Subject: Brushless position servo for robot joints

Hello,

We build joint modules for makers of small robots and steered vehicles. They fit one to twelve modules per machine, and we need a brushless high-torque position servo for them, 3,000 a year.

At 8.4 V it must stall at 4.9 N m (50 kg cm), carry 1.62 N m as its rated torque and turn at about 500 degrees a second unloaded. Travel is 180 degrees. Free play at the shaft must stay under 0.5 degree, and the servo must know its angle at switch-on without moving. Links pull on the arm 24 mm from the axis, now and then up to full stall. Rated torque lasts for up to a third of the time, a stall for a second or two. Our controller limits the current and cuts the supply. No holding is needed with the power off.

The servo sits on ledges, held by M4 screws on 52.5 x 11.9 mm, with the output axis 15.6 mm inward from one pair. Our arms have the standard 25-tooth socket, 5.9 mm across and 3.2 mm deep, with an M3 centre screw. The shaft's end must stand 17.4 mm above the ledges. Below them the bay is 31 mm deep. It is 25 mm wide, and 64 mm long over the ears. Please stay under 110 g.

The machines work outdoors, are hosed down (IP66) and see -20 to 60 °C. Supply is 6 to 8.4 V, up to 7 A. Power and the usual servo pulse come through one lead, at least 300 mm long, with the three-way plug at 2.54 mm pitch.

You are a small precision machining shop, so we expect assembly by hand at the bench and no large dedicated tooling.

Regards,
Joint modules, purchasing

## Design

Sizes are in mm. Heights (z) run up from the underside.

**1. What the shaft has to carry**

Stall at 24 mm pulls the arm sideways with 4.9 / 0.024 = 204 N, on top of the tooth force inside. Rated torque gives a third of that. Stall therefore sets the strength of teeth, pivots and bearings; rated torque sets the heat.

**2. One motor leaves a narrow window for the ratio**

I take a bought brushless motor, 17 x 16, with 4,500 rpm/V and 14 mN m at stall. At 8.4 V it turns 37,800 rpm, so 500 deg/s (83.3 rpm) allows at most 454:1. With 0.94 efficiency a mesh over four meshes, 4.9 N m needs at least 4.9 / (0.014 x 0.78) = 449:1. The train has 56/9 x 52/14 x 57/9 x 37/12 = 451. The efficiency depends on a synthetic MoS2 grease with friction of 0.08 or less.

**3. Four meshes folded over an upright motor**

Three meshes would save a gear. But the output wheel can hardly exceed 37 teeth of module 0.5: it is 19.15 across in an opening of 19.7. The other two meshes would then need 12:1 each, or 109 teeth on a 9-tooth pinion. At module 0.3 that is 33 across, too wide even for the full 25 bay.

Five axes in a row would be too long, with 41.8 between the end ones alone, so the first and third gears share a centre pin. The gears then span 39.6 of the 41 long opening. The second gear's axis falls within 0.15 of the motor's. It runs on a post above the motor pinion, and its wheel is a hat that reaches down round the post. A window in the post lets the first wheel reach the motor pinion.

M4 heads of 7 leave 52.5 - 7 = 45.5 for the body, which is 43.7 long.

**4. Teeth for 530 N**

- The output mesh carries 4.9 / 0.00925 = 530 N on a face of 4.4. That is 241 MPa over face times module, or some 720 MPa at the root with a form factor of 3. I estimate over 2,000 MPa on the flanks. Tempered steel would pit, so the gears are case-hardened 16MnCr5.
- The two slow meshes have 25 degree teeth, which are thicker at the root.
- The motor pinion carries only 14 / 1.35 = 10 N, so it is tempered 42CrMo4.
- The other three pinions each have one end ground down to stub teeth, which slip into a broached hole in the wheel. The stubs carry the torque; retaining compound only holds them.

**5. Pivots that don't spend the play budget**

Tooth clearance costs 0.21 degree at the output, of which 0.12 is the last mesh (0.02 / 9.25 rad). Pivots and bearings must fit into the rest.

- The centre pin is a hardened 3 x 17.8 roller in two steel seats. The third gear's bore is 3.01, against 3.03 for the first, because its play shows far more at the output.
- The second pinion has a root of only 2.13. A bore would leave too thin a rim, so it is cut on its own shaft and runs in two bronze bushes. At stall the pinion's teeth alone load the upper one with 200 / cos 25° x 4.8 / 7.8 = 136 N, or 34 MPa over 2 x 2: more than many makers allow sintered bronze.
- Seats and bushes stand 0.2 proud of the aluminium as thrust faces, with 0.2 end play.

**6. Output bearings**

Plain bushes would add running play right at the last mesh. I use two ball bearings, 16.3 apart: a 686 (6 x 13 x 3.5, 440 N static) below and a 696 (6 x 15 x 5, 670 N static) above. Both inner rings are pressed against shoulders on the shaft. The lower outer ring is pressed into a 12.99 seat and locates the shaft. The upper one slides in 15.01 with 0.15 end room, so closing the case puts no force through the balls.

At stall the teeth push 585 N (530 / cos 25°). The upper bearing takes 585 x 7.55 / 16.3 = 271 N of it. An arm pulled at mid-spline in the worst direction adds 204 x 23.25 / 16.3 = 291 N: 562 N, or 1.28 times what a 686 is rated for. Even rare stalls can dent the races at such a load, hence the 696. Makers rate this size differently, so the order names the 670 N. It is 1.5 wider than a 686, and the ledges sit that much higher on the case.

Pulled the opposite way, the arm loads the lower bearing instead: 585 x 8.75 / 16.3 = 314 N from the teeth and 204 x 6.95 / 16.3 = 87 N from the arm, 401 N together. Each mm that a link pulls above mid-spline adds 204 / 16.3 = 12.5 N to either bearing, so the lower one reaches its rating at 3 mm.

**7. A three-piece case that sheds heat**

A cup with one lid would bury either gears or boards. A middle case with a deck takes gears from above and motor and boards from below. Die casting needs a large tool, and every seat would still be machined, so the case is milled 6061-T6.

The motor stands in a 17.06 bore with heat-conducting paste. Six grooves leave five fins. Two gap pads lead the power transistors' heat into the bottom cover. At rated torque the speed falls to two thirds. The servo then takes in 2.1 A x 8.4 V = 17.6 W and gives out 1.62 N m x 5.9 rad/s = 9.6 W, so some 8 W is heat. Unmounted, the case sheds an estimated 1 W per 8.5 K: nearly 70 K if continuous, 23 K for a third of the time.

**8. Keeping jets out**

- Shaft: a 6 x 1 O-ring in a 7.7 groove, squeezed 15%, above the upper bearing.
- Seams: a 0.6 cord in a 0.45 deep rebate, inboard of the screws.
- Lead: a silicone grommet with 1.4 holes on 1.6 wires.

**9. Angle, boards and lead**

A potentiometer would know its angle at switch-on but wears. A magnet on the shaft's lower end, over a 12-bit sensor, gives 0.09 degree steps without contact. Its board plugs into the main board through a four-pin header. The motor's pins are soldered straight into the main board, so the lead is the only cable.

**Making**

- Case pieces: milled from two sides and anodised; the middle case is slit afterwards. In each gearbox half, bearing and pivot seats are cut in one set-up, because they set centres and end play.
- Output shaft: turned, spline milled, gear hobbed and case-hardened, journals ground, nickel-plated. Spline and thread stay soft.
- Wheels: turned, broached, hobbed on the broached hole, then hardened.
- Pinions: turned, hobbed, hardened and ground; bores honed. The motor pinion is broached and tempered.
- Pin seats and brass magnet carrier: turned.
- Grommet: moulded in a small two-part mould. Pads: cut from sheet. Boards: placed and reflowed.
- Bought: motor, bearings, pin, bushes, magnet, O-rings, screws, header, socket and plug.

**Assembly**

1. Press lower bearing, pin seat and bush into the middle case.
2. Bond the pinion on the motor; fit the motor from below with two screws.
3. Drop in the first gear, slide it into the post's window, and push the centre pin through. Set the second gear.
4. Press in the output shaft, with an anvil under the inner ring. Set the third gear and press on the upper bearing.
5. Fit the seam seal and the top cover with its O-ring, seat and bush. Turn the servo over.
6. Bond in the magnet; screw in the sensor board.
7. Fit grommet and main board with the lead soldered on. Tighten the screws, then solder the motor's pins.
8. Add seal and bottom cover, and tighten four M2 x 28 screws.

For service, these screws free both covers, one over the main board and one over the gears. The sensor board can be reached only after the motor's pins are unsoldered.

**Check**

- Stall torque 4.9 N m: 0.014 x 451 x 0.78 = 4.9, no margin, and a warm winding gives less; to be tested, as is the life of the tooth flanks.
- Speed 500 deg/s: 503 from the motor's free speed, before gear friction; to be tested.
- Rated 1.62 N m with the pull at 24 mm: to be tested; 0.014 x 2.1 / 6.4 x 451 x 0.78 = 1.62 at the motor's rated current. Bearing safety 670 / 186 = 3.6 above and 440 / 133 = 3.3 below. If torque or speed falls short, no other ratio gives both, so the motor must change.
- Full stall at 24 mm: open. The output bearings meet it at mid-spline, with 670 / 562 = 1.19 in the upper bearing and 440 / 401 = 1.10 in the lower, and for links that pull up to 3 higher. Above that, even rare stalls can dent the lower bearing's races. Stall torque alone leaves 440 / 314 = 1.40. The buyer must say how high the links pull; beyond 3, the lower bearing must grow. The second pinion's bushes need a stronger bronze or more length.
- Free play under 0.5 degree: to be tested; about 0.45 estimated on average. Some servos will exceed the limit, so each is measured and the bad ones get other gears.
- Duty: 23 K rise estimated; to be tested at 60 °C in the buyer's bay, whose walls hem in the fins. If it gets too hot, the ledges must take up heat. A stall draws 54 W, and nothing inside limits it.
- Travel of 180 degrees: met by the controller; there is no mechanical stop, and no brake, as nothing need be held with the power off.
- Angle at switch-on: not shown yet; the magnet gives it over a full turn, but the sensor chip isn't in the model and must still be placed on its board.
- Bay: met; 22.3 of 25 wide, 57.7 of 64 long, 29.5 of 31 below the ledges.
- Shaft end 17.4 above the ledges, screw pattern, spline and M3: met; 46.9 - 29.5 = 17.4, and the axis is 26.25 - 10.65 = 15.6 inward.
- Mass under 110 g: to be tested; 103 g specified without the lead, some 108 g by estimate with it. Solder, grease and the parts on the boards must fit into the last 2, or the case must lose metal.
- Lead: met, 350 with its plug against 300.
- Supply: missed at stall; 54 W / 8.4 V = 6.4 A, while the contacts of such plugs are usually rated at about 3 A. The plug needs contacts whose maker allows 7 A for the length of a stall, in the buyer's half too; if none fit, power needs a plug of its own, which the buyer would have to agree to. The model that follows still has the usual contacts, and can't be released until this is settled. At 6 V the servo is slower and weaker.
- Tooling: met; hobs, small broaches and one small mould.
- 3,000 a year: not shown; machine and bench hours per servo must be worked out.
- IP66 and -20 °C: to be tested. The shaft's O-ring is FKM, whose usual grades stiffen near -20 °C; if it leaks, it needs a low-temperature grade.

design.py (build123d, millimetres) builds the pieces and their assembly, and ends with product, the parts list, where each made piece names the folder of its shop programs. Its other words: bodies: what moves as one, the first standing still; joins: how the copies of a body hold; joints: a tree, each at 0 in the pose drawn; couples: gears, screws, belts and cables; cables: drawn only; order: each copy with the way it comes from, and how far; show: about six seconds of the product at work; yearly: how many are made in a year; spec: the ratings, loads, sizes and flows of such a product; drives: what moves each axis; tools: tool points with their payload; tolerances: datums, sizes and fits that matter, by piece. Part 1 of 2:

FILE: design.py
"""Brushless position servo, 50 kg cm, 451:1, in a finned aluminium case."""
from collections import namedtuple
from math import acos, cos, degrees, pi, radians, sin, tan

from build123d import *


# Case. Lead and output lie at the front (-x), the motor at the rear; the three case pieces share the product's frame.
LENGTH, WIDTH, CORNER_R = 43.7, 22.3, 2
LOWER_SEAM, UPPER_SEAM, SEAM_STEP = 2.4, 23.8, 0.5
STEP_CUT, STEP_PLAY = 6.1, 0.1  # the covers' corner feet stand in steps of the middle case
SCREW_X, SCREW_Y, SCREW_D, SCREW_LENGTH, SCREW_HOLE = 19.9, 9.2, 2, 28, 2.2
HEAD_D, HEAD_HEIGHT, RECESS, RECESS_DEPTH = 3.5, 1.4, 4, 1.5
SCREW_THREAD_END = 30.2
BOTTOM_CHAMFER, EDGE_CHAMFER, FINE_CHAMFER, LEAD_IN = 0.8, 0.3, 0.2, 0.3
GROOVES, GROOVE_WIDTH, GROOVE_PITCH, GROOVE_Z = 6, 1.2, 2.4, 6.5
GROOVE_DEPTH, CORE_CUT, CORE_R = 0.8, 4.5, 2
TAB_Z, TAB_TOP, TAB_LENGTH = 29.5, 32, 57.7
MOUNT_X, MOUNT_Y, MOUNT_D, MOUNT_SLOT = 52.5, 11.9, 4.5, 2.8
SHOULDER_Z, CROWN_Z, CROWN_R, CROWN_END, CROWN_CORNER_R = 36.3, 39.8, 10.5, 15, 3
LOBE_X, LOBE_R, LOBE_BLEND = 12.2, 6.5, 2
BOSS_D, BOSS_Z, COLLAR_D, COLLAR_Z, SHAFT_HOLE = 17.5, 43, 10.2, 43.5, 6.2
MARKS, MARK_DEPTH = 4, 0.2  # index ticks for the arm, a quarter turn apart
OUTPUT_X = -10.65

# Seams: each cover's mouth takes a spigot of the middle case, with a seal round it in a rebate
MOUTH_LENGTH, MOUTH_WIDTH, MOUTH_CUT, MOUTH_R = 41, 19.7, 5.2, 4
SPIGOT_PLAY, SPIGOT_HEIGHT, SPIGOT_CHAMFER, CAVITY_INSET = 0.04, 0.9, 0.2, 0.6
SEAL_CORD, REBATE_WIDTH, REBATE_DEPTH = 0.6, 0.8, 0.45
TRAY_FLOOR, CEILING_Z = 1.1, 35.2
SPIGOT_Z, DECK_Z = LOWER_SEAM - SPIGOT_HEIGHT, UPPER_SEAM + SPIGOT_HEIGHT

# Spur train, 56/9 x 52/14 x 57/9 x 37/12 = 451
# Teeth and pivots get a synthetic MoS2 grease (NLGI 2, -40 to 150 C, friction 0.08 or less), which the stall torque counts on.
Gear = namedtuple("Gear", "module teeth shift pressure_angle backlash")
MOTOR_PINION, FIRST_WHEEL = Gear(0.3, 9, 0.4, 20, 0), Gear(0.3, 56, -0.4, 20, 0.04)
FIRST_PINION, SECOND_WHEEL = Gear(0.3, 14, 0.6, 20, 0), Gear(0.3, 52, -0.6, 20, 0.04)
SECOND_PINION, THIRD_WHEEL = Gear(0.3, 9, 0.3, 25, 0), Gear(0.3, 57, -0.3, 25, 0.03)
THIRD_PINION, OUTPUT_GEAR = Gear(0.5, 12, 0.35, 25, 0), Gear(0.5, 37, -0.35, 25, 0.02)
MOTOR_FACE, FIRST_FACE, SECOND_FACE, THIRD_FACE, OUTPUT_FACE = 1.8, 1, 1.4, 3.4, 4.4
FIRST_PINION_LENGTH, SECOND_PINION_LENGTH, THIRD_PINION_LENGTH = 3.4, 5.6, 8.2
HAT_D, HAT_BORE, HAT_HEIGHT, HAT_WEB = 9.6, 7.6, 6.1, 1.6
# A pinion's end is ground down to stub teeth, which slip into its wheel's broached hole and carry the torque
Stub = namedtuple("Stub", "pinion diameter pilot length")
FIRST_STUB, SECOND_STUB, THIRD_STUB = Stub(FIRST_PINION, 4.7, 4, FIRST_FACE), Stub(SECOND_PINION, 3, 2.3, HAT_WEB), Stub(THIRD_PINION, 6.2, 5.3, THIRD_FACE)
BOND_PLAY = 0.03  # for retaining compound, good to 180 C
STUB_PROUD = 0.1  # a pinion stands out of its wheel, so that only the pinion bears on the thrust face

# Pivots: a centre pin in two steel seats, and two bronze bushes. All four stand proud of the aluminium as thrust faces
PIN_D, PIN_LENGTH, FIRST_BORE, THIRD_BORE = 3, 17.8, 3.03, 3.01  # the third gear's play shows as backlash, so it is honed closer
SEAT_D, SEAT_BORE, SEAT_LENGTH = 5, 3.01, 2.7  # pressing a seat in closes its bore by up to 0.008, to a push fit on the pin
BUSH_D, BUSH_BORE, BUSH_LENGTH, PIVOT_D, PIVOT_LENGTH = 4, 2, 2, 1.97, 2.1  # the pivots leave room for the bores to close as the bushes are pressed in
BUSH_PRESS, BUSH_CHAMFER, BUSH_PROUD, END_PLAY = 0.025, 0.15, 0.2, 0.2
SEAT_SHOULDER, PILOT_DEPTH = 0.25, 0.5  # a reamed seat ends in a shoulder over its pilot hole, on which the bush stops
POST_D, WELL_D, WELL_SLIDE, WELL_Z, WINDOW_HEIGHT, WHEEL_RECESS_D, PINION_RECESS_D = 7, 17.8, 3, 23.8, 1.8, 18.2, 7

# Output shaft: standard 25-tooth servo spline, 5.9 across with 90 degree vees, for an arm whose socket is 3.2 deep; M3 for the arm's screw
SPLINE_TEETH, SPLINE_D, SPLINE_ROOT_D, SPLINE_LENGTH, SPLINE_TIP, SPLINE_CHAMFER = 25, 5.9, 5.3, 3.2, 46.9, 0.4
RUN_OUT = 0.9  # the vees rise to the journal at about 20 degrees, which leads the O-ring on
ARM_SCREW_D, ARM_SCREW_DEPTH, ARM_SCREW_CORE, ARM_SCREW_SINK = 3, 6, 7.5, 3.8
JOURNAL_D, SHAFT_SHOULDER_D, HUB_FILLET, SHAFT_END_PLAY = 6, 6.6, 0.3, 0.15
BEARING_D, BEARING_WIDTH, INNER_RING_D, BEARING_RELIEF_D, BEARING_RELIEF = 13, 3.5, 8, 11.4, 0.15  # size 686, below
UPPER_BEARING_D, UPPER_BEARING_WIDTH = 15, 5  # size 696: with the arm's pull at stall it takes 562 N, too much for a 686
# Both inner rings are pressed on to the shaft's shoulders. The lower bearing locates the shaft; the upper one floats in the cover, by the end play
BEARING_SEAT = BEARING_D - 0.01  # in the deck: tight, as the aluminium grows more than the ring
FLOATING_SEAT = UPPER_BEARING_D + 0.01  # in the top cover: a sliding fit, so that closing the case puts no force through the balls
ORING_CORD, ORING_GROOVE_D, ORING_GROOVE_WIDTH, ORING_GROOVE_Z = 1, 7.7, 1.3, 41.5  # a closed groove: 15% squeeze, 71% full

# Motor, sensor and boards
MOTOR_D, MOTOR_LENGTH, MOTOR_FACE_Z, MOTOR_PLAY = 17, 16, 20.1, 0.06
MOTOR_PILOT_D, MOTOR_PILOT_HEIGHT, MOTOR_SHAFT_D, MOTOR_TIP_D, MOTOR_FLAT = 6, 1, 2, 1.2, 0.1
SMALL_SCREW_D, MOTOR_SCREW_Y, MOTOR_SCREW_HOLE, MOTOR_SCREW_SINK, MOTOR_THREAD_DEPTH = 1.6, 6, 1.7, 3.5, 3
MOTOR_PINION_Z, PINION_POCKET_D, PINION_POCKET_Z, PILOT_POCKET_D, PILOT_POCKET_Z = 23.6, 4.2, 26, 6.4, 21.4
WINDING_BORE, ROTOR_D, ROTOR_HUB_D, ROTOR_LENGTH, END_CAP = 10, 9.4, 3, 11.5, 2
PHASE_R, PHASE_ANGLE, PHASE_PIN_D, PHASE_HOLE = 6.3, 48, 0.8, 1.2
HALL_PINS, HALL_Y, HALL_HOLE = 5, -7.2, 0.75
HEADER_PINS, HEADER_X, HEADER_Y, HEADER_HOLE, HEADER_WIDTH, INSULATOR = 4, -9.9, -6.5, 0.65, 2.1, 1.5
SOCKET_HEIGHT, SOCKET_DEPTH, SOCKET_FUNNEL, SOCKET_HOLE = 3.4, 3, 1, 0.7
PIN_PITCH, SIGNAL_PIN, PIN_TAIL = 1.27, 0.4, 0.6
BOARD, BOARD_PLAY, MAIN_BOARD_TOP, MAIN_BOARD_FRONT = 1, 0.3, 3.8, -16.9
LEDGE_WIDTH, BOARD_RELIEF = 0.8, 0.2  # the main board bears on the case only with its bare edge, and on two bosses beside the lead
MAIN_SCREW_X, MAIN_SCREW_Y, MAIN_SCREW_HOLE, MAIN_BOSS_D = -14.8, 6.5, 1.8, 3.2
SENSOR_BOARD_TOP, SENSOR_BOARD_LENGTH, SENSOR_BOARD_X, SENSOR_BOARD_R = 14.9, 16, -8.5, 3
SENSOR_SCREW_X, SENSOR_SCREW_Y, BOARD_THREAD_DEPTH = -3.6, 6.4, 3.6
WEB, CHAMBER_R, CHAMBER_Z, CHAMBER_WAIST, LEDGE_X = 1.5, 2.6, 19.4, 8.4, -5.8
MAGNET_D, MAGNET_HEIGHT, MAGNET_SEAT_D = 4, 2, 4.1
CARRIER_D, CARRIER_HEIGHT, STEM_D, STEM_LENGTH, STEM_HOLE_DEPTH = 5.6, 2.7, 3, 2.5, 3.5
# Gap pads lead the bridge's heat to the bottom cover: one from the backs of its six MOSFETs, one from their drain copper
Pad = namedtuple("Pad", "x length width thickness")
BRIDGE_PAD, COPPER_PAD, PAD_R = Pad(6.7, 3, 16, 1.2), Pad(11.3, 5, 11, 2), 1
WIRE_HOLE_X, WIRE_HOLE_PITCH, WIRE_HOLE = -15.4, 2.54, 1

# Lead and grommet
WIRE_D, LEAD_Z, LEAD_LENGTH, TWIST_PITCH, TWIST_R = 1.6, 4.1, 350, 19, 1
FLANGE_WIDTH, FLANGE_HEIGHT, FLANGE, FLANGE_EDGE_R = 6.8, 4.5, 1.2, 0.3
NOSE_LENGTH, NOSE_ROOT, NOSE_TIP, GROMMET_R = 3.8, (6.2, 3.6), (5.8, 2.8), 0.6
NOTCH_WIDTH, NECK_SQUEEZE, INNER_FLANGE, GROMMET_HOLE, GROMMET_PITCH = 6, 0.3, 1, 1.4, 1.8
PLUG_LENGTH, PLUG_WIDTH, PLUG_HEIGHT, PLUG_PITCH = 14, 7.9, 2.7, 2.54  # standard three-way servo plug


def centres(a, b):
    return a.module * (a.teeth + b.teeth) / 2


def tip_d(gear):
    return gear.module * (gear.teeth + 2 + 2 * gear.shift)


CENTRE_X = OUTPUT_X + centres(OUTPUT_GEAR, THIRD_PINION)
REAR_X = CENTRE_X + centres(THIRD_WHEEL, SECOND_PINION)
MOTOR_X = CENTRE_X + centres(FIRST_WHEEL, MOTOR_PINION)
FIRST_Z = WELL_Z + BUSH_PROUD
THIRD_Z = FIRST_Z + FIRST_PINION_LENGTH
PINIONS_TOP = THIRD_Z + THIRD_PINION_LENGTH
SECOND_Z = PINIONS_TOP - SECOND_PINION_LENGTH
HAT_Z = SECOND_Z + STUB_PROUD + HAT_WEB - HAT_HEIGHT
POST_Z = SECOND_Z - BUSH_PROUD
THRUST_Z = PINIONS_TOP + END_PLAY
RECESS_Z = THRUST_Z + BUSH_PROUD  # ceiling over the gears
UPPER_BEARING_Z = RECESS_Z - SHAFT_END_PLAY  # on the shaft's upper shoulder
PIN_Z = FIRST_Z - SEAT_LENGTH - PILOT_DEPTH
LOWER_BEARING_Z, OUTPUT_GEAR_Z, SPLINE_Z = WELL_Z - BEARING_WIDTH, THIRD_Z, SPLINE_TIP - SPLINE_LENGTH
RUN_OUT_SLOPE = (JOURNAL_D - SPLINE_ROOT_D) / 2 / RUN_OUT
MOTOR_BORE, MOTOR_LEAD_IN = MOTOR_D + MOTOR_PLAY, BOARD_RELIEF + LEAD_IN
MAIN_BOARD_Z, SENSOR_BOARD_Z = MAIN_BOARD_TOP - BOARD, SENSOR_BOARD_TOP - BOARD
CHAMBER_END = MOTOR_X - MOTOR_D / 2 - WEB
FRONT_WALL = (LENGTH - MOUTH_LENGTH) / 2 + CAVITY_INSET
NOTCH_Z = 2 * LEAD_Z - LOWER_SEAM

SCREWS = [(sx * SCREW_X, sy * SCREW_Y) for sx, sy in ((-1, -1), (1, -1), (1, 1), (-1, 1))]
MOUNTS = [(sx * MOUNT_X / 2, sy * MOUNT_Y / 2) for sx, sy in ((-1, -1), (1, -1), (1, 1), (-1, 1))]
LOWER_SEATS = [(CENTRE_X, SEAT_D, WELL_Z, FIRST_Z - SEAT_LENGTH), (REAR_X, BUSH_D, POST_Z, SECOND_Z - BUSH_LENGTH)]  # x, diameter, mouth, floor
UPPER_SEATS = [(CENTRE_X, SEAT_D, RECESS_Z, THRUST_Z + SEAT_LENGTH), (REAR_X, BUSH_D, RECESS_Z, THRUST_Z + BUSH_LENGTH)]
MAIN_SCREWS = [(MAIN_SCREW_X, side * MAIN_SCREW_Y) for side in (-1, 1)]
MOTOR_SCREWS = [(MOTOR_X, side * MOTOR_SCREW_Y) for side in (-1, 1)]
SENSOR_SCREWS = [(SENSOR_SCREW_X, side * SENSOR_SCREW_Y) for side in (-1, 1)]
PHASE_PINS = [(MOTOR_X + PHASE_R * cos(radians(k * PHASE_ANGLE)), PHASE_R * sin(radians(k * PHASE_ANGLE))) for k in (-1, 0, 1)]
HALL_ROW = [(MOTOR_X + (k - (HALL_PINS - 1) / 2) * PIN_PITCH, HALL_Y) for k in range(HALL_PINS)]
HEADER_ROW = [(HEADER_X + (k - (HEADER_PINS - 1) / 2) * PIN_PITCH, HEADER_Y) for k in range(HEADER_PINS)]
WIRE_HOLES = [(WIRE_HOLE_X, k * WIRE_HOLE_PITCH) for k in (-1, 0, 1)]  # supply, signal, ground
UP = (Align.CENTER, Align.CENTER, Align.MIN)
DOWN = (Align.CENTER, Align.CENTER, Align.MAX)


# ---------------------------------------------------------------- outlines

def octagon(length, width, cut, radius=0):
    with BuildSketch() as sketch:
        Rectangle(length, width)
        chamfer(sketch.vertices(), cut)
        if radius:
            fillet(sketch.vertices(), radius)
    return sketch.sketch


def case_outline(length=LENGTH):
    with BuildSketch() as sketch:
        RectangleRounded(length, WIDTH, CORNER_R)
    return sketch.sketch


def mouth_outline(grow=0.0):
    """The covers' opening; spigots, rebates, seals, cavity and main board run parallel to it."""
    return octagon(MOUTH_LENGTH + 2 * grow, MOUTH_WIDTH + 2 * grow, MOUTH_CUT + grow * (2 - 2 ** 0.5), MOUTH_R + grow)


def step_outline(play=0.0):
    """What lies between the four corner steps of a seam."""
    return octagon(LENGTH + 2, WIDTH + 2, STEP_CUT + 2 - play)


def core_outline():
    """The floor of the cooling grooves, which passes inside the screws."""
    return octagon(LENGTH - 2 * GROOVE_DEPTH, WIDTH - 2 * GROOVE_DEPTH, CORE_CUT, CORE_R)


def tab_outline():
    """The mounting tabs, each hole open to the end."""
    with BuildSketch() as sketch:
        add(case_outline(TAB_LENGTH))
        with Locations(*MOUNTS):
            Circle(MOUNT_D / 2, mode=Mode.SUBTRACT)
        with GridLocations(TAB_LENGTH, MOUNT_Y, 2, 2):
            Rectangle(TAB_LENGTH - MOUNT_X, MOUNT_SLOT, mode=Mode.SUBTRACT)
    return sketch.sketch


def crown_outline():
    with BuildSketch() as sketch:
        with Locations((OUTPUT_X, 0)):
            Rectangle(CROWN_END - OUTPUT_X, 2 * CROWN_R, align=(Align.MIN, Align.CENTER))
            Circle(CROWN_R)
        with Locations((LOBE_X, 0)):
            Circle(LOBE_R)
        fillet(sketch.vertices().filter_by(lambda v: abs(v.X - CROWN_END) < 0.01 and abs(v.Y) > LOBE_R), CROWN_CORNER_R)
        fillet(sketch.vertices().filter_by(lambda v: abs(v.X - CROWN_END) < 0.01 and abs(v.Y) < LOBE_R), LOBE_BLEND)
    return sketch.sketch


def relief_outline():
    """The room over the main board's tracks; it ends in the sensor chamber, behind the bosses."""
    with BuildSketch() as sketch:
        add(mouth_outline(-CAVITY_INSET - LEDGE_WIDTH))
        with Locations((OUTPUT_X, 0)):
            Rectangle(LENGTH, WIDTH, align=(Align.MAX, Align.CENTER), mode=Mode.SUBTRACT)
    return sketch.sketch


def chamber_outline(ledges=False):
    """The sensor chamber, with a boss for the main board in each front corner; above the sensor board it leaves two ledges for that board's screws."""
    with BuildSketch() as sketch:
        add(mouth_outline(-CAVITY_INSET))
        with Locations((CHAMBER_END, 0)):
            Rectangle(LENGTH, WIDTH, align=(Align.MIN, Align.CENTER), mode=Mode.SUBTRACT)
        for (x, y), side in zip(MAIN_SCREWS, (-1, 1)):
            SlotCenterPoint((x - MAIN_BOSS_D, y + side * MAIN_BOSS_D), (x, y), MAIN_BOSS_D, mode=Mode.SUBTRACT)
        offset(amount=-CHAMBER_R)  # in and out again rounds every inside corner
        offset(amount=CHAMBER_R)
        if ledges:
            for side, align in ((1, Align.MIN), (-1, Align.MAX)):
                with Locations((LEDGE_X, side * CHAMBER_WAIST / 2)):
                    Rectangle(LENGTH, WIDTH, align=(Align.MIN, align), mode=Mode.SUBTRACT)
            fillet(sketch.vertices().filter_by(lambda v: abs(v.X - LEDGE_X) < 0.01 and abs(v.Y) > CHAMBER_WAIST / 2 + 1), CHAMBER_R)
            fillet(sketch.vertices().group_by(Axis.X)[-1], CHAMBER_R)
    return sketch.sketch


def tooth_outline(gear, outside_d=None, root_d=None):
    """Involute teeth with one tooth on +x, cut off at outside_d and filled up to root_d."""
    pitch_r, angle = gear.module * gear.teeth / 2, radians(gear.pressure_angle)
    base_r, tip_r = pitch_r * cos(angle), (outside_d or tip_d(gear)) / 2
    root_r = root_d / 2 if root_d else pitch_r - gear.module * (1.25 - gear.shift)
    thickness = gear.module * (pi / 2 + 2 * gear.shift * tan(angle)) - gear.backlash
    involute = lambda a: tan(a) - a
    half = lambda r: thickness / (2 * pitch_r) + involute(angle) - involute(acos(min(base_r / r, 1)))
    polar = lambda r, a: (r * cos(a), r * sin(a))
    start_r = max(base_r, root_r)
    radii = [start_r + (tip_r - start_r) * (k / 4) ** 1.5 for k in range(5)]
    pitch = 2 * pi / gear.teeth
    with BuildLine() as tooth:
        for side in (-1, 1):
            Spline([polar(r, side * half(r)) for r in radii])
            if root_r < base_r:
                Line(polar(root_r, side * half(base_r)), polar(base_r, side * half(base_r)))
        ThreePointArc(*(polar(tip_r, side * half(tip_r)) for side in (-1, 0, 1)))
        ThreePointArc(*(polar(root_r, a) for a in (half(start_r), pitch / 2, pitch - half(start_r))))
    with BuildSketch() as sketch:
        add(Face(Wire([edge.rotate(Axis.Z, degrees(k * pitch)) for k in range(gear.teeth) for edge in tooth.edges()])))
    return sketch.sketch


def socket_outline(stub):
    """A wheel's broached hole, a slip fit on the stub teeth of its pinion."""
    return tooth_outline(stub.pinion._replace(backlash=-BOND_PLAY), stub.diameter + BOND_PLAY, stub.pilot)


def motor_tip_outline(play=0.0):
    """The end of the motor's shaft, with its flat."""
    with BuildSketch() as sketch:
        Circle((MOTOR_TIP_D + play) / 2)
        with Locations(((MOTOR_TIP_D + play) / 2 - MOTOR_FLAT, 0)):
            Rectangle(MOTOR_TIP_D, MOTOR_TIP_D, align=(Align.MIN, Align.CENTER), mode=Mode.SUBTRACT)
    return sketch.sketch


def level(part, z):
    return part.faces().filter_by(Plane.XY).filter_by_position(Axis.Z, z - 0.001, z + 0.001)


def rim(part, z, diameter):
    return part.edges().filter_by(GeomType.CIRCLE).filter_by(lambda e: abs(e.radius - diameter / 2) < 0.001 and abs(e.arc_center.Z - z) < 0.001)


def slab(outline, z0, z1):
    with BuildPart() as part:
        extrude(outline.moved(Pos(0, 0, z0)), z1 - z0, dir=(0, 0, 1))
    return part.part


def rod(diameter, z0, z1, places=((0, 0),)):
    with BuildPart() as part:
        with Locations(*[(x, y, z0) for x, y in places]):
            Cylinder(diameter / 2, z1 - z0, align=UP)
    return part.part


def pilot_d(diameter):
    return round(diameter - 2 * SEAT_SHOULDER, 1)


def reamed_seat(x, diameter, mouth, floor):
    """Lead-in, bore and pilot hole of a blind seat, to be cut away."""
    inward, r = 1 if floor > mouth else -1, diameter / 2
    end = floor + inward * PILOT_DEPTH
    with BuildPart() as seat:
        with BuildSketch(Plane.XZ):
            Polygon((0, mouth), (r + LEAD_IN, mouth), (r, mouth + inward * LEAD_IN), (r, floor), (pilot_d(diameter) / 2, floor),
                    (pilot_d(diameter) / 2, end), (0, end), align=None)
        revolve(axis=Axis.Z)
    return Pos(x, 0, 0) * seat.part


# ---------------------------------------------------------------- case

def make_top_cover():
    foot_z, axis = UPPER_SEAM - SEAM_STEP, [(OUTPUT_X, 0)]
    seat_top = UPPER_BEARING_Z + UPPER_BEARING_WIDTH + SHAFT_END_PLAY
    with BuildPart() as tabs:
        add(slab(tab_outline(), TAB_Z, TAB_TOP))
        chamfer(level(tabs, TAB_TOP).edges(), FINE_CHAMFER)
        with Locations((0, 0, TAB_Z)):  # the chamfer stops where the case begins
            Box(LENGTH, WIDTH, TAB_TOP - TAB_Z, align=UP)
    with BuildPart() as cover:
        add(slab(case_outline(), foot_z, SHOULDER_Z))
        chamfer(level(cover, SHOULDER_Z).edges(), EDGE_CHAMFER)
        add(slab(crown_outline(), SHOULDER_Z, CROWN_Z))
        chamfer(level(cover, CROWN_Z).edges(), EDGE_CHAMFER)
        add(rod(BOSS_D, CROWN_Z, BOSS_Z, axis))
        chamfer(rim(cover, BOSS_Z, BOSS_D), EDGE_CHAMFER)
        add(rod(COLLAR_D, BOSS_Z, COLLAR_Z, axis))
        chamfer(rim(cover, COLLAR_Z, COLLAR_D), FINE_CHAMFER)
        add(tabs.part)
        add(slab(step_outline(STEP_PLAY), foot_z, UPPER_SEAM), mode=Mode.SUBTRACT)
        add(slab(mouth_outline(REBATE_WIDTH), UPPER_SEAM, UPPER_SEAM + REBATE_DEPTH), mode=Mode.SUBTRACT)
        add(slab(mouth_outline(), UPPER_SEAM, CEILING_Z), mode=Mode.SUBTRACT)
        add(rod(WHEEL_RECESS_D, CEILING_Z, RECESS_Z, [(CENTRE_X, 0)]), mode=Mode.SUBTRACT)
        add(rod(PINION_RECESS_D, CEILING_Z, RECESS_Z, [(REAR_X, 0)]), mode=Mode.SUBTRACT)
        for seat in UPPER_SEATS:
            add(reamed_seat(*seat), mode=Mode.SUBTRACT)
        add(rod(FLOATING_SEAT, CEILING_Z, seat_top, axis), mode=Mode.SUBTRACT)
        add(rod(BEARING_RELIEF_D, seat_top, seat_top + BEARING_RELIEF, axis), mode=Mode.SUBTRACT)
        add(rod(ORING_GROOVE_D, ORING_GROOVE_Z, ORING_GROOVE_Z + ORING_GROOVE_WIDTH, axis), mode=Mode.SUBTRACT)
        add(rod(SHAFT_HOLE, seat_top, COLLAR_Z, axis), mode=Mode.SUBTRACT)
        add(rod(SCREW_D, foot_z, SCREW_THREAD_END, SCREWS), mode=Mode.SUBTRACT)
        with Locations((OUTPUT_X, 0, CEILING_Z)):
            Cone(FLOATING_SEAT / 2 + LEAD_IN, FLOATING_SEAT / 2, LEAD_IN, align=UP, mode=Mode.SUBTRACT)
        for turn in range(0, 180, 360 // MARKS):
            with Locations(Location((OUTPUT_X, 0, COLLAR_Z), (0, 0, turn)) * Rot(45, 0, 0)):
                Box(BOSS_D, MARK_DEPTH * 2 ** 0.5, MARK_DEPTH * 2 ** 0.5, mode=Mode.SUBTRACT)
    return cover.part


def make_middle_case():
    motor, axis = [(MOTOR_X, 0)], [(OUTPUT_X, 0)]
    with BuildPart() as case:
        add(slab(case_outline(), LOWER_SEAM, UPPER_SEAM))
        for z in (LOWER_SEAM, UPPER_SEAM - SEAM_STEP):
            with BuildSketch(Plane.XY.offset(z)):
                Rectangle(LENGTH, WIDTH)
                add(step_outline(), mode=Mode.SUBTRACT)
            extrude(amount=SEAM_STEP, mode=Mode.SUBTRACT)
        add(slab(mouth_outline(-SPIGOT_PLAY), SPIGOT_Z, DECK_Z))
        chamfer(level(case, DECK_Z).edges() + level(case, SPIGOT_Z).edges(), SPIGOT_CHAMFER)
        for k in range(GROOVES):
            with BuildSketch(Plane.XY.offset(GROOVE_Z + k * GROOVE_PITCH)):
                Rectangle(LENGTH, WIDTH)
                add(core_outline(), mode=Mode.SUBTRACT)
            extrude(amount=GROOVE_WIDTH, mode=Mode.SUBTRACT)
        add(rod(SCREW_HOLE, LOWER_SEAM, UPPER_SEAM, SCREWS), mode=Mode.SUBTRACT)
        # the post carries the second gear's bush over the motor pinion; the first wheel drops into a well and slides in through the post's window
        add(rod(POST_D, DECK_Z, POST_Z, [(REAR_X, 0)]))
        add(rod(BEARING_SEAT, LOWER_BEARING_Z, DECK_Z, axis), mode=Mode.SUBTRACT)
        chamfer(rim(case, DECK_Z, BEARING_SEAT), LEAD_IN)
        add(rod(BEARING_RELIEF_D, CHAMBER_Z, LOWER_BEARING_Z, axis), mode=Mode.SUBTRACT)
        with BuildSketch(Plane.XY.offset(WELL_Z)):
            with Locations((CENTRE_X - WELL_SLIDE / 2, 0)):
                SlotCenterToCenter(WELL_SLIDE, WELL_D)
        extrude(amount=WINDOW_HEIGHT, mode=Mode.SUBTRACT)
        for seat in LOWER_SEATS:
            add(reamed_seat(*seat), mode=Mode.SUBTRACT)
        add(rod(MOTOR_SCREW_SINK, WELL_Z, DECK_Z, MOTOR_SCREWS), mode=Mode.SUBTRACT)
        # from below: board pocket, sensor chamber, motor bore and the notch for the grommet
        add(slab(mouth_outline(-CAVITY_INSET), SPIGOT_Z, MAIN_BOARD_TOP), mode=Mode.SUBTRACT)
        add(slab(relief_outline(), MAIN_BOARD_TOP, MAIN_BOARD_TOP + BOARD_RELIEF), mode=Mode.SUBTRACT)
        add(slab(chamber_outline(), MAIN_BOARD_TOP, SENSOR_BOARD_TOP), mode=Mode.SUBTRACT)
        add(slab(chamber_outline(ledges=True), SENSOR_BOARD_TOP, CHAMBER_Z), mode=Mode.SUBTRACT)
        add(rod(SMALL_SCREW_D, MAIN_BOARD_TOP, MAIN_BOARD_TOP + BOARD_THREAD_DEPTH, MAIN_SCREWS), mode=Mode.SUBTRACT)
        add(rod(SCREW_D, SENSOR_BOARD_TOP, SENSOR_BOARD_TOP + BOARD_THREAD_DEPTH, SENSOR_SCREWS), mode=Mode.SUBTRACT)
        add(rod(MOTOR_BORE, MAIN_BOARD_TOP, MOTOR_FACE_Z, motor), mode=Mode.SUBTRACT)
        with Locations((MOTOR_X - MOTOR_LEAD_IN, 0, MAIN_BOARD_TOP)):  # the lead-in fades toward the rear, where the pocket's wall guides the motor
            Cone(MOTOR_BORE / 2 + MOTOR_LEAD_IN - 0.02, MOTOR_BORE / 2 - MOTOR_LEAD_IN - 0.02, 2 * MOTOR_LEAD_IN, align=UP, mode=Mode.SUBTRACT)
        add(rod(PILOT_POCKET_D, MOTOR_FACE_Z, PILOT_POCKET_Z, motor), mode=Mode.SUBTRACT)
        add(rod(PINION_POCKET_D, MOTOR_FACE_Z, PINION_POCKET_Z, motor), mode=Mode.SUBTRACT)
        add(rod(MOTOR_SCREW_HOLE, MOTOR_FACE_Z, DECK_Z, MOTOR_SCREWS), mode=Mode.SUBTRACT)
        with Locations((-LENGTH / 2, 0, NOTCH_Z)):
            Box(2 * FRONT_WALL + 2, NOTCH_WIDTH, NOTCH_Z, align=DOWN, mode=Mode.SUBTRACT)
    return case.part


def make_bottom_cover():
    with BuildPart() as cover:
        add(slab(case_outline(), 0, LOWER_SEAM + SEAM_STEP))
        chamfer(level(cover, 0).edges(), BOTTOM_CHAMFER)
        add(slab(step_outline(STEP_PLAY), LOWER_SEAM, LOWER_SEAM + SEAM_STEP), mode=Mode.SUBTRACT)
        add(slab(mouth_outline(REBATE_WIDTH), LOWER_SEAM - REBATE_DEPTH, LOWER_SEAM), mode=Mode.SUBTRACT)
        add(slab(mouth_outline(), TRAY_FLOOR, LOWER_SEAM), mode=Mode.SUBTRACT)
        with BuildSketch():  # recesses for the screw heads
            with GridLocations(LENGTH, WIDTH, 2, 2):
                RectangleRounded(2 * RECESS, 2 * RECESS, CORNER_R)
        extrude(amount=RECESS_DEPTH, mode=Mode.SUBTRACT)
        add(rod(SCREW_HOLE, 0, LOWER_SEAM + SEAM_STEP, SCREWS), mode=Mode.SUBTRACT)
    return cover.part


# ---------------------------------------------------------------- gears

def make_output_shaft():
    """Shaft, gear and spline in one piece, at its height in the case."""
    gear_top = OUTPUT_GEAR_Z + OUTPUT_FACE
    root, clear = SPLINE_ROOT_D / 2, JOURNAL_D / 2 + 0.01
    with BuildPart() as vee:
        with BuildSketch(Plane.XY.offset(SPLINE_Z)) as section:
            Polygon((root, 0), (clear, root - clear), (clear, clear - root), align=None)
        extrude(section.sketch, SPLINE_LENGTH)
        extrude(section.sketch, 2 * RUN_OUT, dir=(RUN_OUT_SLOPE, 0, -1))
    with BuildPart() as shaft:
        add(rod(SPLINE_D, SPLINE_Z, SPLINE_TIP))
        chamfer(rim(shaft, SPLINE_TIP, SPLINE_D), SPLINE_CHAMFER)
        with Locations((0, 0, COLLAR_Z)):
            Cone(JOURNAL_D / 2, SPLINE_D / 2, SPLINE_Z - COLLAR_Z, align=UP)
        add(rod(JOURNAL_D, LOWER_BEARING_Z, COLLAR_Z))
        with PolarLocations(0, SPLINE_TEETH):
            add(vee.part, mode=Mode.SUBTRACT)
        add(slab(tooth_outline(OUTPUT_GEAR), OUTPUT_GEAR_Z, gear_top))
        add(rod(SHAFT_SHOULDER_D, WELL_Z, UPPER_BEARING_Z))
        fillet(rim(shaft, OUTPUT_GEAR_Z, SHAFT_SHOULDER_D) + rim(shaft, gear_top, SHAFT_SHOULDER_D), HUB_FILLET)
        add(rod(STEM_D, LOWER_BEARING_Z, LOWER_BEARING_Z + STEM_HOLE_DEPTH), mode=Mode.SUBTRACT)
        add(rod(ARM_SCREW_D, SPLINE_TIP - ARM_SCREW_DEPTH, SPLINE_TIP), mode=Mode.SUBTRACT)
        chamfer(rim(shaft, LOWER_BEARING_Z, JOURNAL_D) + rim(shaft, LOWER_BEARING_Z, STEM_D), LEAD_IN)
        chamfer(rim(shaft, SPLINE_TIP, ARM_SCREW_D), (ARM_SCREW_SINK - ARM_SCREW_D) / 2)
    return shaft.part


def pinion(stub, length, bore=0):
    """A pinion with its stub teeth at the lower end, and lead-ins on stub, teeth and bore."""
    tips, shoulder = tip_d(stub.pinion), stub.length + STUB_PROUD
    with BuildPart() as part:
        add(rod(stub.diameter, 0, shoulder))
        add(rod(tips, shoulder, length))
        chamfer(rim(part, 0, stub.diameter) + rim(part, length, tips), LEAD_IN)
        if bore:
            add(rod(bore, 0, length), mode=Mode.SUBTRACT)
            chamfer(rim(part, length, bore), LEAD_IN)
        add(slab(tooth_outline(stub.pinion, tips + 0.02), 0, length), mode=Mode.INTERSECT)
    return part.part


def socket(stub, top):
    """The broached hole that takes a stub from above, with its lead-in, to be cut away."""
    with BuildPart() as hole:
        add(slab(socket_outline(stub), top - stub.length, top))
        with Locations((0, 0, top)):
            Cone(stub.pilot / 2 - 0.1, stub.pilot / 2 + LEAD_IN, LEAD_IN + 0.1, align=DOWN)
    return hole.part


def wheel(gear, stub):
    with BuildPart() as part:
        add(slab(tooth_outline(gear), 0, stub.length))
        add(socket(stub, stub.length), mode=Mode.SUBTRACT)
    return part.part


def make_motor_pinion():
    """Its rim is too thin to be pressed: it slips on to the shaft's shoulder, and the flat drives it."""
    pilot_r = MOTOR_TIP_D / 2 - MOTOR_FLAT
    with BuildPart() as part:
        add(slab(tooth_outline(MOTOR_PINION), 0, MOTOR_FACE))
        add(slab(motor_tip_outline(BOND_PLAY), 0, MOTOR_FACE), mode=Mode.SUBTRACT)
        Cone(pilot_r + LEAD_IN, pilot_r, LEAD_IN, align=UP, mode=Mode.SUBTRACT)
    return part.part


def make_first_wheel():
    return wheel(FIRST_WHEEL, FIRST_STUB)


def make_first_pinion():
    return pinion(FIRST_STUB, FIRST_PINION_LENGTH, FIRST_BORE)


def make_second_wheel():
    """Hat-shaped: the toothed brim lies low, and the crown rises round the post to its pinion."""
    with BuildPart() as hat:
        add(slab(tooth_outline(SECOND_WHEEL), 0, SECOND_FACE))
        add(rod(HAT_D, SECOND_FACE, HAT_HEIGHT))
        add(rod(HAT_BORE, 0, HAT_HEIGHT - HAT_WEB), mode=Mode.SUBTRACT)
        add(socket(SECOND_STUB, HAT_HEIGHT), mode=Mode.SUBTRACT)
    return hat.part


def make_second_pinion():
    """Cut on its own shaft: at 200 N on its teeth, a bore would leave too thin a rim."""
    ends = (-PIVOT_LENGTH, SECOND_PINION_LENGTH + PIVOT_LENGTH)
    with BuildPart() as part:
        add(pinion(SECOND_STUB, SECOND_PINION_LENGTH))
        add(rod(PIVOT_D, *ends))
        chamfer(rim(part, ends[0], PIVOT_D) + rim(part, ends[1], PIVOT_D), LEAD_IN)
    return part.part


def make_third_wheel():
    return wheel(THIRD_WHEEL, THIRD_STUB)


def make_third_pinion():
    return pinion(THIRD_STUB, THIRD_PINION_LENGTH, THIRD_BORE)


def make_pin_seat():
    """Spreads the centre pin's 400 N over the aluminium. Its upper end is the thrust face."""
    with BuildPart() as seat:
        add(rod(SEAT_D + BUSH_PRESS, 0, SEAT_LENGTH))
        add(rod(SEAT_BORE, 0, SEAT_LENGTH), mode=Mode.SUBTRACT)
        chamfer(rim(seat, 0, SEAT_D + BUSH_PRESS), BUSH_CHAMFER)
        chamfer(rim(seat, SEAT_LENGTH, SEAT_BORE), LEAD_IN)
    return seat.part


def make_magnet_carrier():
    """Brass, so that the steel shaft doesn't short the magnet's field; bonded, so that its stem doesn't swell the journal."""
    with BuildPart() as carrier:
        add(rod(CARRIER_D, 0, CARRIER_HEIGHT))
        add(rod(STEM_D - BOND_PLAY, CARRIER_HEIGHT, CARRIER_HEIGHT + STEM_LENGTH))
        add(rod(MAGNET_SEAT_D, 0, MAGNET_HEIGHT), mode=Mode.SUBTRACT)
        chamfer(rim(carrier, CARRIER_HEIGHT + STEM_LENGTH, STEM_D - BOND_PLAY) + rim(carrier, 0, CARRIER_D), LEAD_IN)
    return carrier.part


# ---------------------------------------------------------------- boards and rubber

def main_board_outline():
    with BuildSketch() as sketch:
        add(mouth_outline(-CAVITY_INSET - BOARD_PLAY))
        with Locations((MAIN_BOARD_FRONT, 0)):
            Rectangle(LENGTH, WIDTH, align=(Align.MAX, Align.CENTER), mode=Mode.SUBTRACT)
    return sketch.sketch


def sensor_board_outline():
    with BuildSketch() as sketch:
        add(chamber_outline())
        offset(amount=-BOARD_PLAY)
        with Locations((SENSOR_BOARD_X, 0)):
            RectangleRounded(SENSOR_BOARD_LENGTH, MOUTH_WIDTH, SENSOR_BOARD_R, mode=Mode.INTERSECT)
    return sketch.sketch


def make_main_board():
    with BuildPart() as board:
        add(slab(main_board_outline(), 0, BOARD))
        for diameter, places in ((PHASE_HOLE, PHASE_PINS), (HALL_HOLE, HALL_ROW), (SOCKET_HOLE, HEADER_ROW), (WIRE_HOLE, WIRE_HOLES), (MAIN_SCREW_HOLE, MAIN_SCREWS)):
            add(rod(diameter, 0, BOARD, places), mode=Mode.SUBTRACT)
    return board.part


def make_sensor_board():
    with BuildPart() as board:
        add(slab(sensor_board_outline(), 0, BOARD))
        for diameter, places in ((SCREW_HOLE, SENSOR_SCREWS), (HEADER_HOLE, HEADER_ROW)):
            add(rod(diameter, 0, BOARD, places), mode=Mode.SUBTRACT)
    return board.part


def gap_pad(size):
    with BuildPart() as pad:
        with BuildSketch():
            RectangleRounded(size.length, size.width, PAD_R)
        extrude(amount=size.thickness)
    return pad.part


def make_thermal_pad():
    return gap_pad(COPPER_PAD)


def make_bridge_pad():
    return gap_pad(BRIDGE_PAD)


def make_grommet():
    """Origin in the case's front face; the nose points to -x, and the neck is squeezed in the notch."""
    with BuildPart() as grommet:
        for x, thickness in ((-FLANGE, FLANGE), (FRONT_WALL, INNER_FLANGE)):
            with BuildSketch(Plane.YZ.offset(x)):
                RectangleRounded(FLANGE_WIDTH, FLANGE_HEIGHT, GROMMET_R)
            extrude(amount=thickness)
        fillet(grommet.faces().sort_by(Axis.X)[0].edges(), FLANGE_EDGE_R)
        with BuildSketch(Plane.YZ):
            Rectangle(NOTCH_WIDTH + NECK_SQUEEZE, NOTCH_Z - LOWER_SEAM + NECK_SQUEEZE)
        extrude(amount=FRONT_WALL)
        for x, size in ((-FLANGE, NOSE_ROOT), (-FLANGE - NOSE_LENGTH, NOSE_TIP)):
            with BuildSketch(Plane.YZ.offset(x)):
                RectangleRounded(*size, 1.5 * GROMMET_R)
        loft()
        with BuildSketch(Plane.YZ):  # a tight hole for each wire seals and grips it
            with GridLocations(GROMMET_PITCH, 0, len(WIRE_HOLES), 1):
                Circle(GROMMET_HOLE / 2)
        extrude(amount=LENGTH, both=True, mode=Mode.SUBTRACT)
    return grommet.part


# ---------------------------------------------------------------- bought parts

def make_motor_stator():
    """Can, winding, end caps and terminal pins; origin in the mounting face."""
    tail = MAIN_BOARD_Z - PIN_TAIL - MOTOR_FACE_Z
    from_axis = lambda places: [(x - MOTOR_X, y) for x, y in places]
    with BuildPart() as stator:
        add(rod(MOTOR_D, -MOTOR_LENGTH, 0))
        chamfer(rim(stator, 0, MOTOR_D), LEAD_IN)
        add(rod(MOTOR_PILOT_D, 0, MOTOR_PILOT_HEIGHT))
        add(rod(WINDING_BORE, END_CAP - MOTOR_LENGTH, -END_CAP), mode=Mode.SUBTRACT)
        add(rod(MOTOR_SHAFT_D + 0.03, 0.5 - MOTOR_LENGTH, MOTOR_PILOT_HEIGHT), mode=Mode.SUBTRACT)
        add(rod(SMALL_SCREW_D, -MOTOR_THREAD_DEPTH, 0, from_axis(MOTOR_SCREWS)), mode=Mode.SUBTRACT)
        add(rod(PHASE_PIN_D, tail, -MOTOR_LENGTH, from_axis(PHASE_PINS)))
        add(rod(SIGNAL_PIN, tail, -MOTOR_LENGTH, from_axis(HALL_ROW)))
    return stator.part


def make_motor_rotor():
    shoulder = MOTOR_PINION_Z - MOTOR_FACE_Z
    with BuildPart() as rotor:
        add(rod(MOTOR_TIP_D, shoulder, shoulder + MOTOR_FACE))
        chamfer(rim(rotor, shoulder + MOTOR_FACE, MOTOR_TIP_D), FINE_CHAMFER)
        add(slab(motor_tip_outline(), shoulder, shoulder + MOTOR_FACE), mode=Mode.INTERSECT)
        add(rod(MOTOR_SHAFT_D, 0.7 - MOTOR_LENGTH, shoulder))
        add(rod(ROTOR_HUB_D, END_CAP - MOTOR_LENGTH + 0.02, -END_CAP - 0.02))
        add(rod(ROTOR_D, -(MOTOR_LENGTH + ROTOR_LENGTH) / 2, -(MOTOR_LENGTH - ROTOR_LENGTH) / 2))
    return rotor.part


def ring(outside_d, bore, height, edge=0.0):
    with BuildPart() as part:
        add(rod(outside_d, 0, height))
        if edge:
            chamfer(part.edges().filter_by(GeomType.CIRCLE), edge)
        if bore:
            add(rod(bore, 0, height), mode=Mode.SUBTRACT)
    return part.part


def make_bearing_outer_ring():
    return ring(BEARING_D, INNER_RING_D + 0.04, BEARING_WIDTH, 0.15)


def make_bearing_inner_ring():
    return ring(INNER_RING_D, JOURNAL_D, BEARING_WIDTH)


def make_upper_bearing_outer_ring():
    return ring(UPPER_BEARING_D, INNER_RING_D + 0.04, UPPER_BEARING_WIDTH, 0.2)


def make_upper_bearing_inner_ring():
    return ring(INNER_RING_D, JOURNAL_D, UPPER_BEARING_WIDTH)


def make_centre_pin():
    return ring(PIN_D, 0, PIN_LENGTH, LEAD_IN)


def make_bush():
    return ring(BUSH_D + BUSH_PRESS, BUSH_BORE, BUSH_LENGTH, BUSH_CHAMFER)


def make_encoder_magnet():
    return ring(MAGNET_D, 0, MAGNET_HEIGHT, 0.15)


def make_shaft_seal():
    with BuildPart() as seal:
        Torus((JOURNAL_D + ORING_CORD) / 2, ORING_CORD / 2)
    return seal.part


def make_seam_seal():
    """An O-ring as it lies, stretched round a spigot."""
    path = mouth_outline(SEAL_CORD / 2).faces()[0].outer_wire()
    with BuildPart() as seal:
        with BuildSketch(Plane(path @ 0, z_dir=path % 0)):
            Circle(SEAL_CORD / 2)
        sweep(path=path)
    return seal.part


def pan_screw(diameter, length, head_d, head_height):
    with BuildPart() as screw:
        add(rod(head_d, 0, head_height))
        fillet(rim(screw, head_height, head_d), 0.55 * head_height)
        add(rod(diameter, -length, 0))
        chamfer(rim(screw, -length, diameter), 0.12 * diameter)
        for turn in (0, 90):  # cross recess
            with BuildSketch(Plane.XZ.rotated((0, 0, turn))):
                with Locations((0, head_height)):
                    Trapezoid(0.6 * head_d, 0.7 * head_height, 55, rotation=180, align=(Align.CENTER, Align.MIN))
            extrude(amount=0.13 * diameter, both=True, mode=Mode.SUBTRACT)
    return screw.part


def make_case_screw():
    return pan_screw(SCREW_D, SCREW_LENGTH, HEAD_D, HEAD_HEIGHT)


def make_motor_screw():
    return pan_screw(SMALL_SCREW_D, 6, 3.2, 1.3)


def make_main_board_screw():
    return pan_screw(SMALL_SCREW_D, 4, 3.2, 1.3)


def make_board_screw():
    return pan_screw(SCREW_D, 4, 4, 1.6)


def make_stacking_header():
    """Origin on the main board's top. One insulator bears on the sensor board; the other keeps the pointed pins in line, just over the socket."""
    height, tips = SENSOR_BOARD_Z - MAIN_BOARD_TOP, SOCKET_HEIGHT - SOCKET_DEPTH + BOARD_PLAY
    with BuildPart() as header:
        with Locations((0, 0, tips)), GridLocations(PIN_PITCH, 0, HEADER_PINS, 1):
            Box(SIGNAL_PIN, SIGNAL_PIN, height + BOARD + PIN_TAIL - tips, align=UP)
        chamfer(level(header, tips).edges(), SIGNAL_PIN / 3)
        with Locations((0, 0, SOCKET_HEIGHT + BOARD_PLAY), (0, 0, height - INSULATOR)):
            Box(HEADER_PINS * PIN_PITCH, HEADER_WIDTH, INSULATOR, align=UP)
    return header.part


def make_header_socket():
    """Origin on the main board's top; a funnel leads each pin to its contact."""
    with BuildPart() as part:
        Box(HEADER_PINS * PIN_PITCH + 0.4, HEADER_WIDTH, SOCKET_HEIGHT, align=UP)
        with GridLocations(PIN_PITCH, 0, HEADER_PINS, 1):
            Cylinder(SIGNAL_PIN / 2, BOARD + PIN_TAIL, align=DOWN)
            with Locations((0, 0, SOCKET_HEIGHT)):
                Box(SIGNAL_PIN, SIGNAL_PIN, SOCKET_DEPTH, align=DOWN, mode=Mode.SUBTRACT)
        mouths = [edge for wire in level(part, SOCKET_HEIGHT)[0].inner_wires() for edge in wire.edges()]
        chamfer(mouths, (SOCKET_FUNNEL - SIGNAL_PIN) / 2)
    return part.part


def make_plug():
    """Wires enter at x = 0; two bevelled edges key it to its socket."""
    with BuildPart() as plug:
        Box(PLUG_LENGTH, PLUG_WIDTH, PLUG_HEIGHT, align=(Align.MIN, Align.CENTER, Align.MIN))
        chamfer(plug.edges().filter_by(Axis.X).group_by(Axis.Z)[-1], 0.6)
        with Locations((0, 0, PLUG_HEIGHT / 2)), GridLocations(0, PLUG_PITCH, 1, 3):
            Box(2, 1.8, 1.8, mode=Mode.SUBTRACT)
            with Locations((PLUG_LENGTH, 0, 0)):
                Box(PLUG_LENGTH, 0.9, 0.9, mode=Mode.SUBTRACT)
    return plug.part

# ---------------------------------------------------------------- places

def meshed(turn, gear, mate, bearing):
    """The angle at which mate meshes with gear, when gear stands at turn and mate lies toward bearing."""
    return (bearing + 180 + 180 / mate.teeth - (turn - bearing) * gear.teeth / mate.teeth) % (360 / mate.teeth)


THIRD_TURN = meshed(0, OUTPUT_GEAR, THIRD_PINION, 0)
SECOND_TURN = meshed(THIRD_TURN, THIRD_WHEEL, SECOND_PINION, 0)
FIRST_TURN = meshed(SECOND_TURN, SECOND_WHEEL, FIRST_PINION, 180)
MOTOR_TURN = meshed(FIRST_TURN, FIRST_WHEEL, MOTOR_PINION, 0)
NOSE_X = -LENGTH / 2 - FLANGE - NOSE_LENGTH
LEAD_SWEEP, LEAD_SWEEP_R, LEAD_STRAIGHT, COIL_TURNS, LEAD_TAIL = 36, 70, 10, 2.5, 28
LEAD_DROP, UNTWIST, BUNDLE_D = 18, 7, 2 * TWIST_R + WIRE_D + 0.3
PLUG_AT = LEAD_LENGTH - PLUG_LENGTH


def lead_line():
    coil = PLUG_AT - 2 * LEAD_SWEEP - 3 * LEAD_STRAIGHT - LEAD_TAIL
    runs = ((LEAD_SWEEP, 1 / LEAD_SWEEP_R), (LEAD_STRAIGHT, 0), (LEAD_SWEEP, -1 / LEAD_SWEEP_R), (2 * LEAD_STRAIGHT, 0),
            (coil, -2 * pi * COIL_TURNS / coil), (LEAD_TAIL + 1, 0))
    ease = lambda share: (1 - cos(pi * min(max(share, 0), 1))) / 2
    x, y, heading, line = NOSE_X, 0.0, pi, []
    for s, bend in enumerate(bend for length, bend in runs for _ in range(length)):
        wound = COIL_TURNS * (s - (PLUG_AT - LEAD_TAIL - coil)) / coil
        z = LEAD_Z + (BUNDLE_D / 2 - LEAD_Z) * ease(s / LEAD_DROP) + BUNDLE_D * min(max(wound, 0), COIL_TURNS)
        z += (PLUG_HEIGHT / 2 - z) * ease((s - PLUG_AT + LEAD_TAIL) / LEAD_TAIL)
        line.append((Vector(x, y, z), heading))
        x, y, heading = x + cos(heading + bend / 2), y + sin(heading + bend / 2), heading + bend
    return line


LEAD_LINE = lead_line()
PLUG_PLACE = Location((LEAD_LINE[-1][0].X, LEAD_LINE[-1][0].Y, 0), (0, 0, degrees(LEAD_LINE[-1][1])))


def wire_way(hole, way_in_plug):
    """One wire: from its hole in the main board, flat through the grommet, then twisted right-handed to the plug."""
    def at(s):
        middle, heading = LEAD_LINE[s]
        angle = 2 * pi * ((s - 4) / TWIST_PITCH - (hole + 1) / 3)
        left = Vector(-sin(heading), cos(heading), 0)
        return middle + (left * cos(angle) + Vector(0, 0, sin(angle))) * TWIST_R
    rounded = lambda v: [round(c, 2) for c in v]
    flat, hole_y = hole * GROMMET_PITCH, WIRE_HOLES[hole + 1][1]
    socket = PLUG_PLACE * Pos(1, way_in_plug * PLUG_PITCH, PLUG_HEIGHT / 2)
    heading = LEAD_LINE[-1][1]
    points = [((WIRE_HOLE_X, hole_y, MAIN_BOARD_TOP + WIRE_D / 2), (-1, 0, 0)),
              ((MAIN_BOARD_FRONT, (flat + hole_y) / 2, MAIN_BOARD_TOP + WIRE_D / 2), rounded(Vector(-1, -hole / 4, 0).normalized())),
              ((-LENGTH / 2 + FRONT_WALL, flat, LEAD_Z), (-1, 0, 0)),
              ((NOSE_X, flat, LEAD_Z), (-1, 0, 0)),
              *((at(s), (at(s + 1) - at(s - 1)).normalized()) for s in range(UNTWIST, PLUG_AT - UNTWIST, 4)),
              (socket.position, (cos(heading), sin(heading), 0))]
    return [["case", rounded(place), rounded(way)] for place, way in points]


def on_axis(x, z, turn=0, flipped=False):
    return Pos(x, 0, z) * Rot(0, 0, turn) * Rot(180 * flipped, 0, 0)


SEAL_HEIGHTS = (LOWER_SEAM - REBATE_DEPTH / 2, UPPER_SEAM + REBATE_DEPTH / 2)
BEARING_HEIGHTS = (LOWER_BEARING_Z, UPPER_BEARING_Z)
CARRIER_Z = LOWER_BEARING_Z - CARRIER_HEIGHT

if __name__ == "__main__":
    case_screw, motor_screw, board_screw = make_case_screw(), make_motor_screw(), make_board_screw()
    main_board_screw, bush, pin_seat = make_main_board_screw(), make_bush(), make_pin_seat()
    seam_seal = make_seam_seal()
    assembly = Compound(children=[
        Location() * make_middle_case(),  # Middle case-1
        Location() * make_top_cover(),  # Top cover-1
        Location() * make_bottom_cover(),  # Bottom cover-1
        *[Pos(x, y, RECESS_DEPTH) * Rot(180, 0, 0) * case_screw for x, y in SCREWS],  # Case screw, thread lock
        *[Pos(0, 0, z) * seam_seal for z in SEAL_HEIGHTS],  # Seam seal
        on_axis(OUTPUT_X, 0) * make_output_shaft(),  # Output shaft-1
        on_axis(OUTPUT_X, LOWER_BEARING_Z) * make_bearing_outer_ring(),  # Bearing outer ring-1
        on_axis(OUTPUT_X, LOWER_BEARING_Z) * make_bearing_inner_ring(),  # Bearing inner ring-1
        on_axis(OUTPUT_X, UPPER_BEARING_Z) * make_upper_bearing_outer_ring(),  # Upper bearing outer ring-1
        on_axis(OUTPUT_X, UPPER_BEARING_Z) * make_upper_bearing_inner_ring(),  # Upper bearing inner ring-1
        on_axis(OUTPUT_X, ORING_GROOVE_Z + ORING_CORD / 2) * make_shaft_seal(),  # Shaft seal-1
        on_axis(OUTPUT_X, CARRIER_Z) * make_magnet_carrier(),  # Magnet carrier-1
        on_axis(OUTPUT_X, CARRIER_Z) * make_encoder_magnet(),  # Encoder magnet-1
        on_axis(CENTRE_X, PIN_Z) * make_centre_pin(),  # Centre pin-1
        on_axis(CENTRE_X, FIRST_Z - SEAT_LENGTH) * pin_seat,  # Pin seat-1
        on_axis(CENTRE_X, THRUST_Z + SEAT_LENGTH, flipped=True) * pin_seat,  # Pin seat-2
        *[on_axis(REAR_X, z) * bush for z in (SECOND_Z - BUSH_LENGTH, THRUST_Z)],  # Bush
        on_axis(CENTRE_X, FIRST_Z + STUB_PROUD, FIRST_TURN) * make_first_wheel(),  # First wheel-1
        on_axis(CENTRE_X, FIRST_Z, FIRST_TURN) * make_first_pinion(),  # First pinion-1
        on_axis(REAR_X, HAT_Z, SECOND_TURN) * make_second_wheel(),  # Second wheel-1
        on_axis(REAR_X, SECOND_Z, SECOND_TURN) * make_second_pinion(),  # Second pinion-1
        on_axis(CENTRE_X, PINIONS_TOP - STUB_PROUD, THIRD_TURN, True) * make_third_wheel(),  # Third wheel-1
        on_axis(CENTRE_X, PINIONS_TOP, THIRD_TURN, True) * make_third_pinion(),  # Third pinion-1
        on_axis(MOTOR_X, MOTOR_FACE_Z) * make_motor_stator(),  # Motor stator-1
        on_axis(MOTOR_X, MOTOR_FACE_Z, MOTOR_TURN) * make_motor_rotor(),  # Motor rotor-1
        on_axis(MOTOR_X, MOTOR_PINION_Z, MOTOR_TURN) * make_motor_pinion(),  # Motor pinion-1
        *[Pos(x, y, WELL_Z) * motor_screw for x, y in MOTOR_SCREWS],  # Motor screw, thread lock
        Pos(0, 0, SENSOR_BOARD_Z) * make_sensor_board(),  # Encoder board-1
        *[Pos(x, y, SENSOR_BOARD_Z) * Rot(180, 0, 0) * board_screw for x, y in SENSOR_SCREWS],  # Board screw, thread lock
        Pos(HEADER_X, HEADER_Y, MAIN_BOARD_TOP) * make_stacking_header(),  # Stacking header-1
        Pos(HEADER_X, HEADER_Y, MAIN_BOARD_TOP) * make_header_socket(),  # Header socket-1
        Pos(0, 0, MAIN_BOARD_Z) * make_main_board(),  # Main board-1
        *[Pos(x, y, MAIN_BOARD_Z) * Rot(180, 0, 0) * main_board_screw for x, y in MAIN_SCREWS],  # Main board screw, thread lock
        Pos(COPPER_PAD.x, 0, TRAY_FLOOR) * make_thermal_pad(),  # Thermal pad-1
        Pos(BRIDGE_PAD.x, 0, TRAY_FLOOR) * make_bridge_pad(),  # Bridge pad-1
        Pos(-LENGTH / 2, 0, LEAD_Z) * make_grommet(),  # Grommet-1
        PLUG_PLACE * make_plug(),  # Plug-1
    ])

ALUMINIUM, GEAR_STEEL, TOUGH_STEEL = "aluminium 6061-T6", "case-hardening steel 16MnCr5", "alloy steel 42CrMo4"
MOTOR = "brushless motor 17 x 16, 8.4 V, 2.1 A rated, 4500 rpm/V, 14 mN m and 6.4 A at stall, with Hall sensors and a stepped shaft with a flat"
BEARING = "ball bearing 686 open, 6 x 13 x 3.5, greased, 440 N static"
UPPER_BEARING = "ball bearing 696 open, 6 x 15 x 5, greased, 670 N static"
ABOVE, BELOW = [0, 0, 1], [0, 0, -1]


def copies(name, *numbers):
    return [f"{name}-{n}" for n in numbers]


def put(names, way, travel=25):
    return {"put": names, "from": way, "travel": travel}


def thread(male, d, pitch, place, z0, z1):
    return {"male": male, "d": d, "pitch": pitch, "from": [*place, z0], "to": [*place, z1]}


def spindle(name, x):
    return {"name": name, "type": "hinge", "on": "case", "moves": name, "at": [x, 0, TAB_TOP], "axis": ABOVE}


def mesh(follows, drive, small, large, between):
    return {"follows": follows, "drive": drive, "ratio": -large.teeth / small.teeth, "between": between}


def bored_seats(bearing_z, seats, **fit):
    """The bearing's seat and the pivots' are cut in one set-up: they set the centres and the end play."""
    return {"features": [{"at": [OUTPUT_X, 0, bearing_z + BEARING_WIDTH / 2], "position": 0.02, **fit},
                         *({"at": [x, 0, (mouth + floor) / 2], "position": 0.02} for x, _, mouth, floor in seats),
                         *({"at": [x, diameter / 2 - SEAT_SHOULDER * 0.8, floor], "place": 0.03} for x, diameter, _, floor in seats)]}


def ground_stub(stub):
    return {"at": [stub.diameter / 2, 0, stub.length / 2], "position": 0.02}


def compound_gear(name):
    return {"group": f"{name.lower()} gear", "steps": [{"put": [f"{name} pinion-1"]}, put([f"{name} wheel-1"], ABOVE if name == "Third" else BELOW, 10)]}


product = {
    "name": "Brushless robot servo, 50 kg cm",
    "yearly": 3000,
    "pieces": {
        "Top cover": {"folder": "top_cover", "material": ALUMINIUM, "finish": "silver anodised aluminium"},
        "Middle case": {"folder": "middle_case", "material": ALUMINIUM, "finish": "black anodised"},  # the grooves are slit afterwards and stay bright
        "Bottom cover": {"folder": "bottom_cover", "material": ALUMINIUM, "finish": "silver anodised aluminium"},
        "Output shaft": {"folder": "output_shaft", "material": GEAR_STEEL, "finish": "nickel"},
        "Motor pinion": {"folder": "motor_pinion", "material": TOUGH_STEEL, "finish": "steel"},  # only tempered: its rim is thin, and its teeth carry 10 N
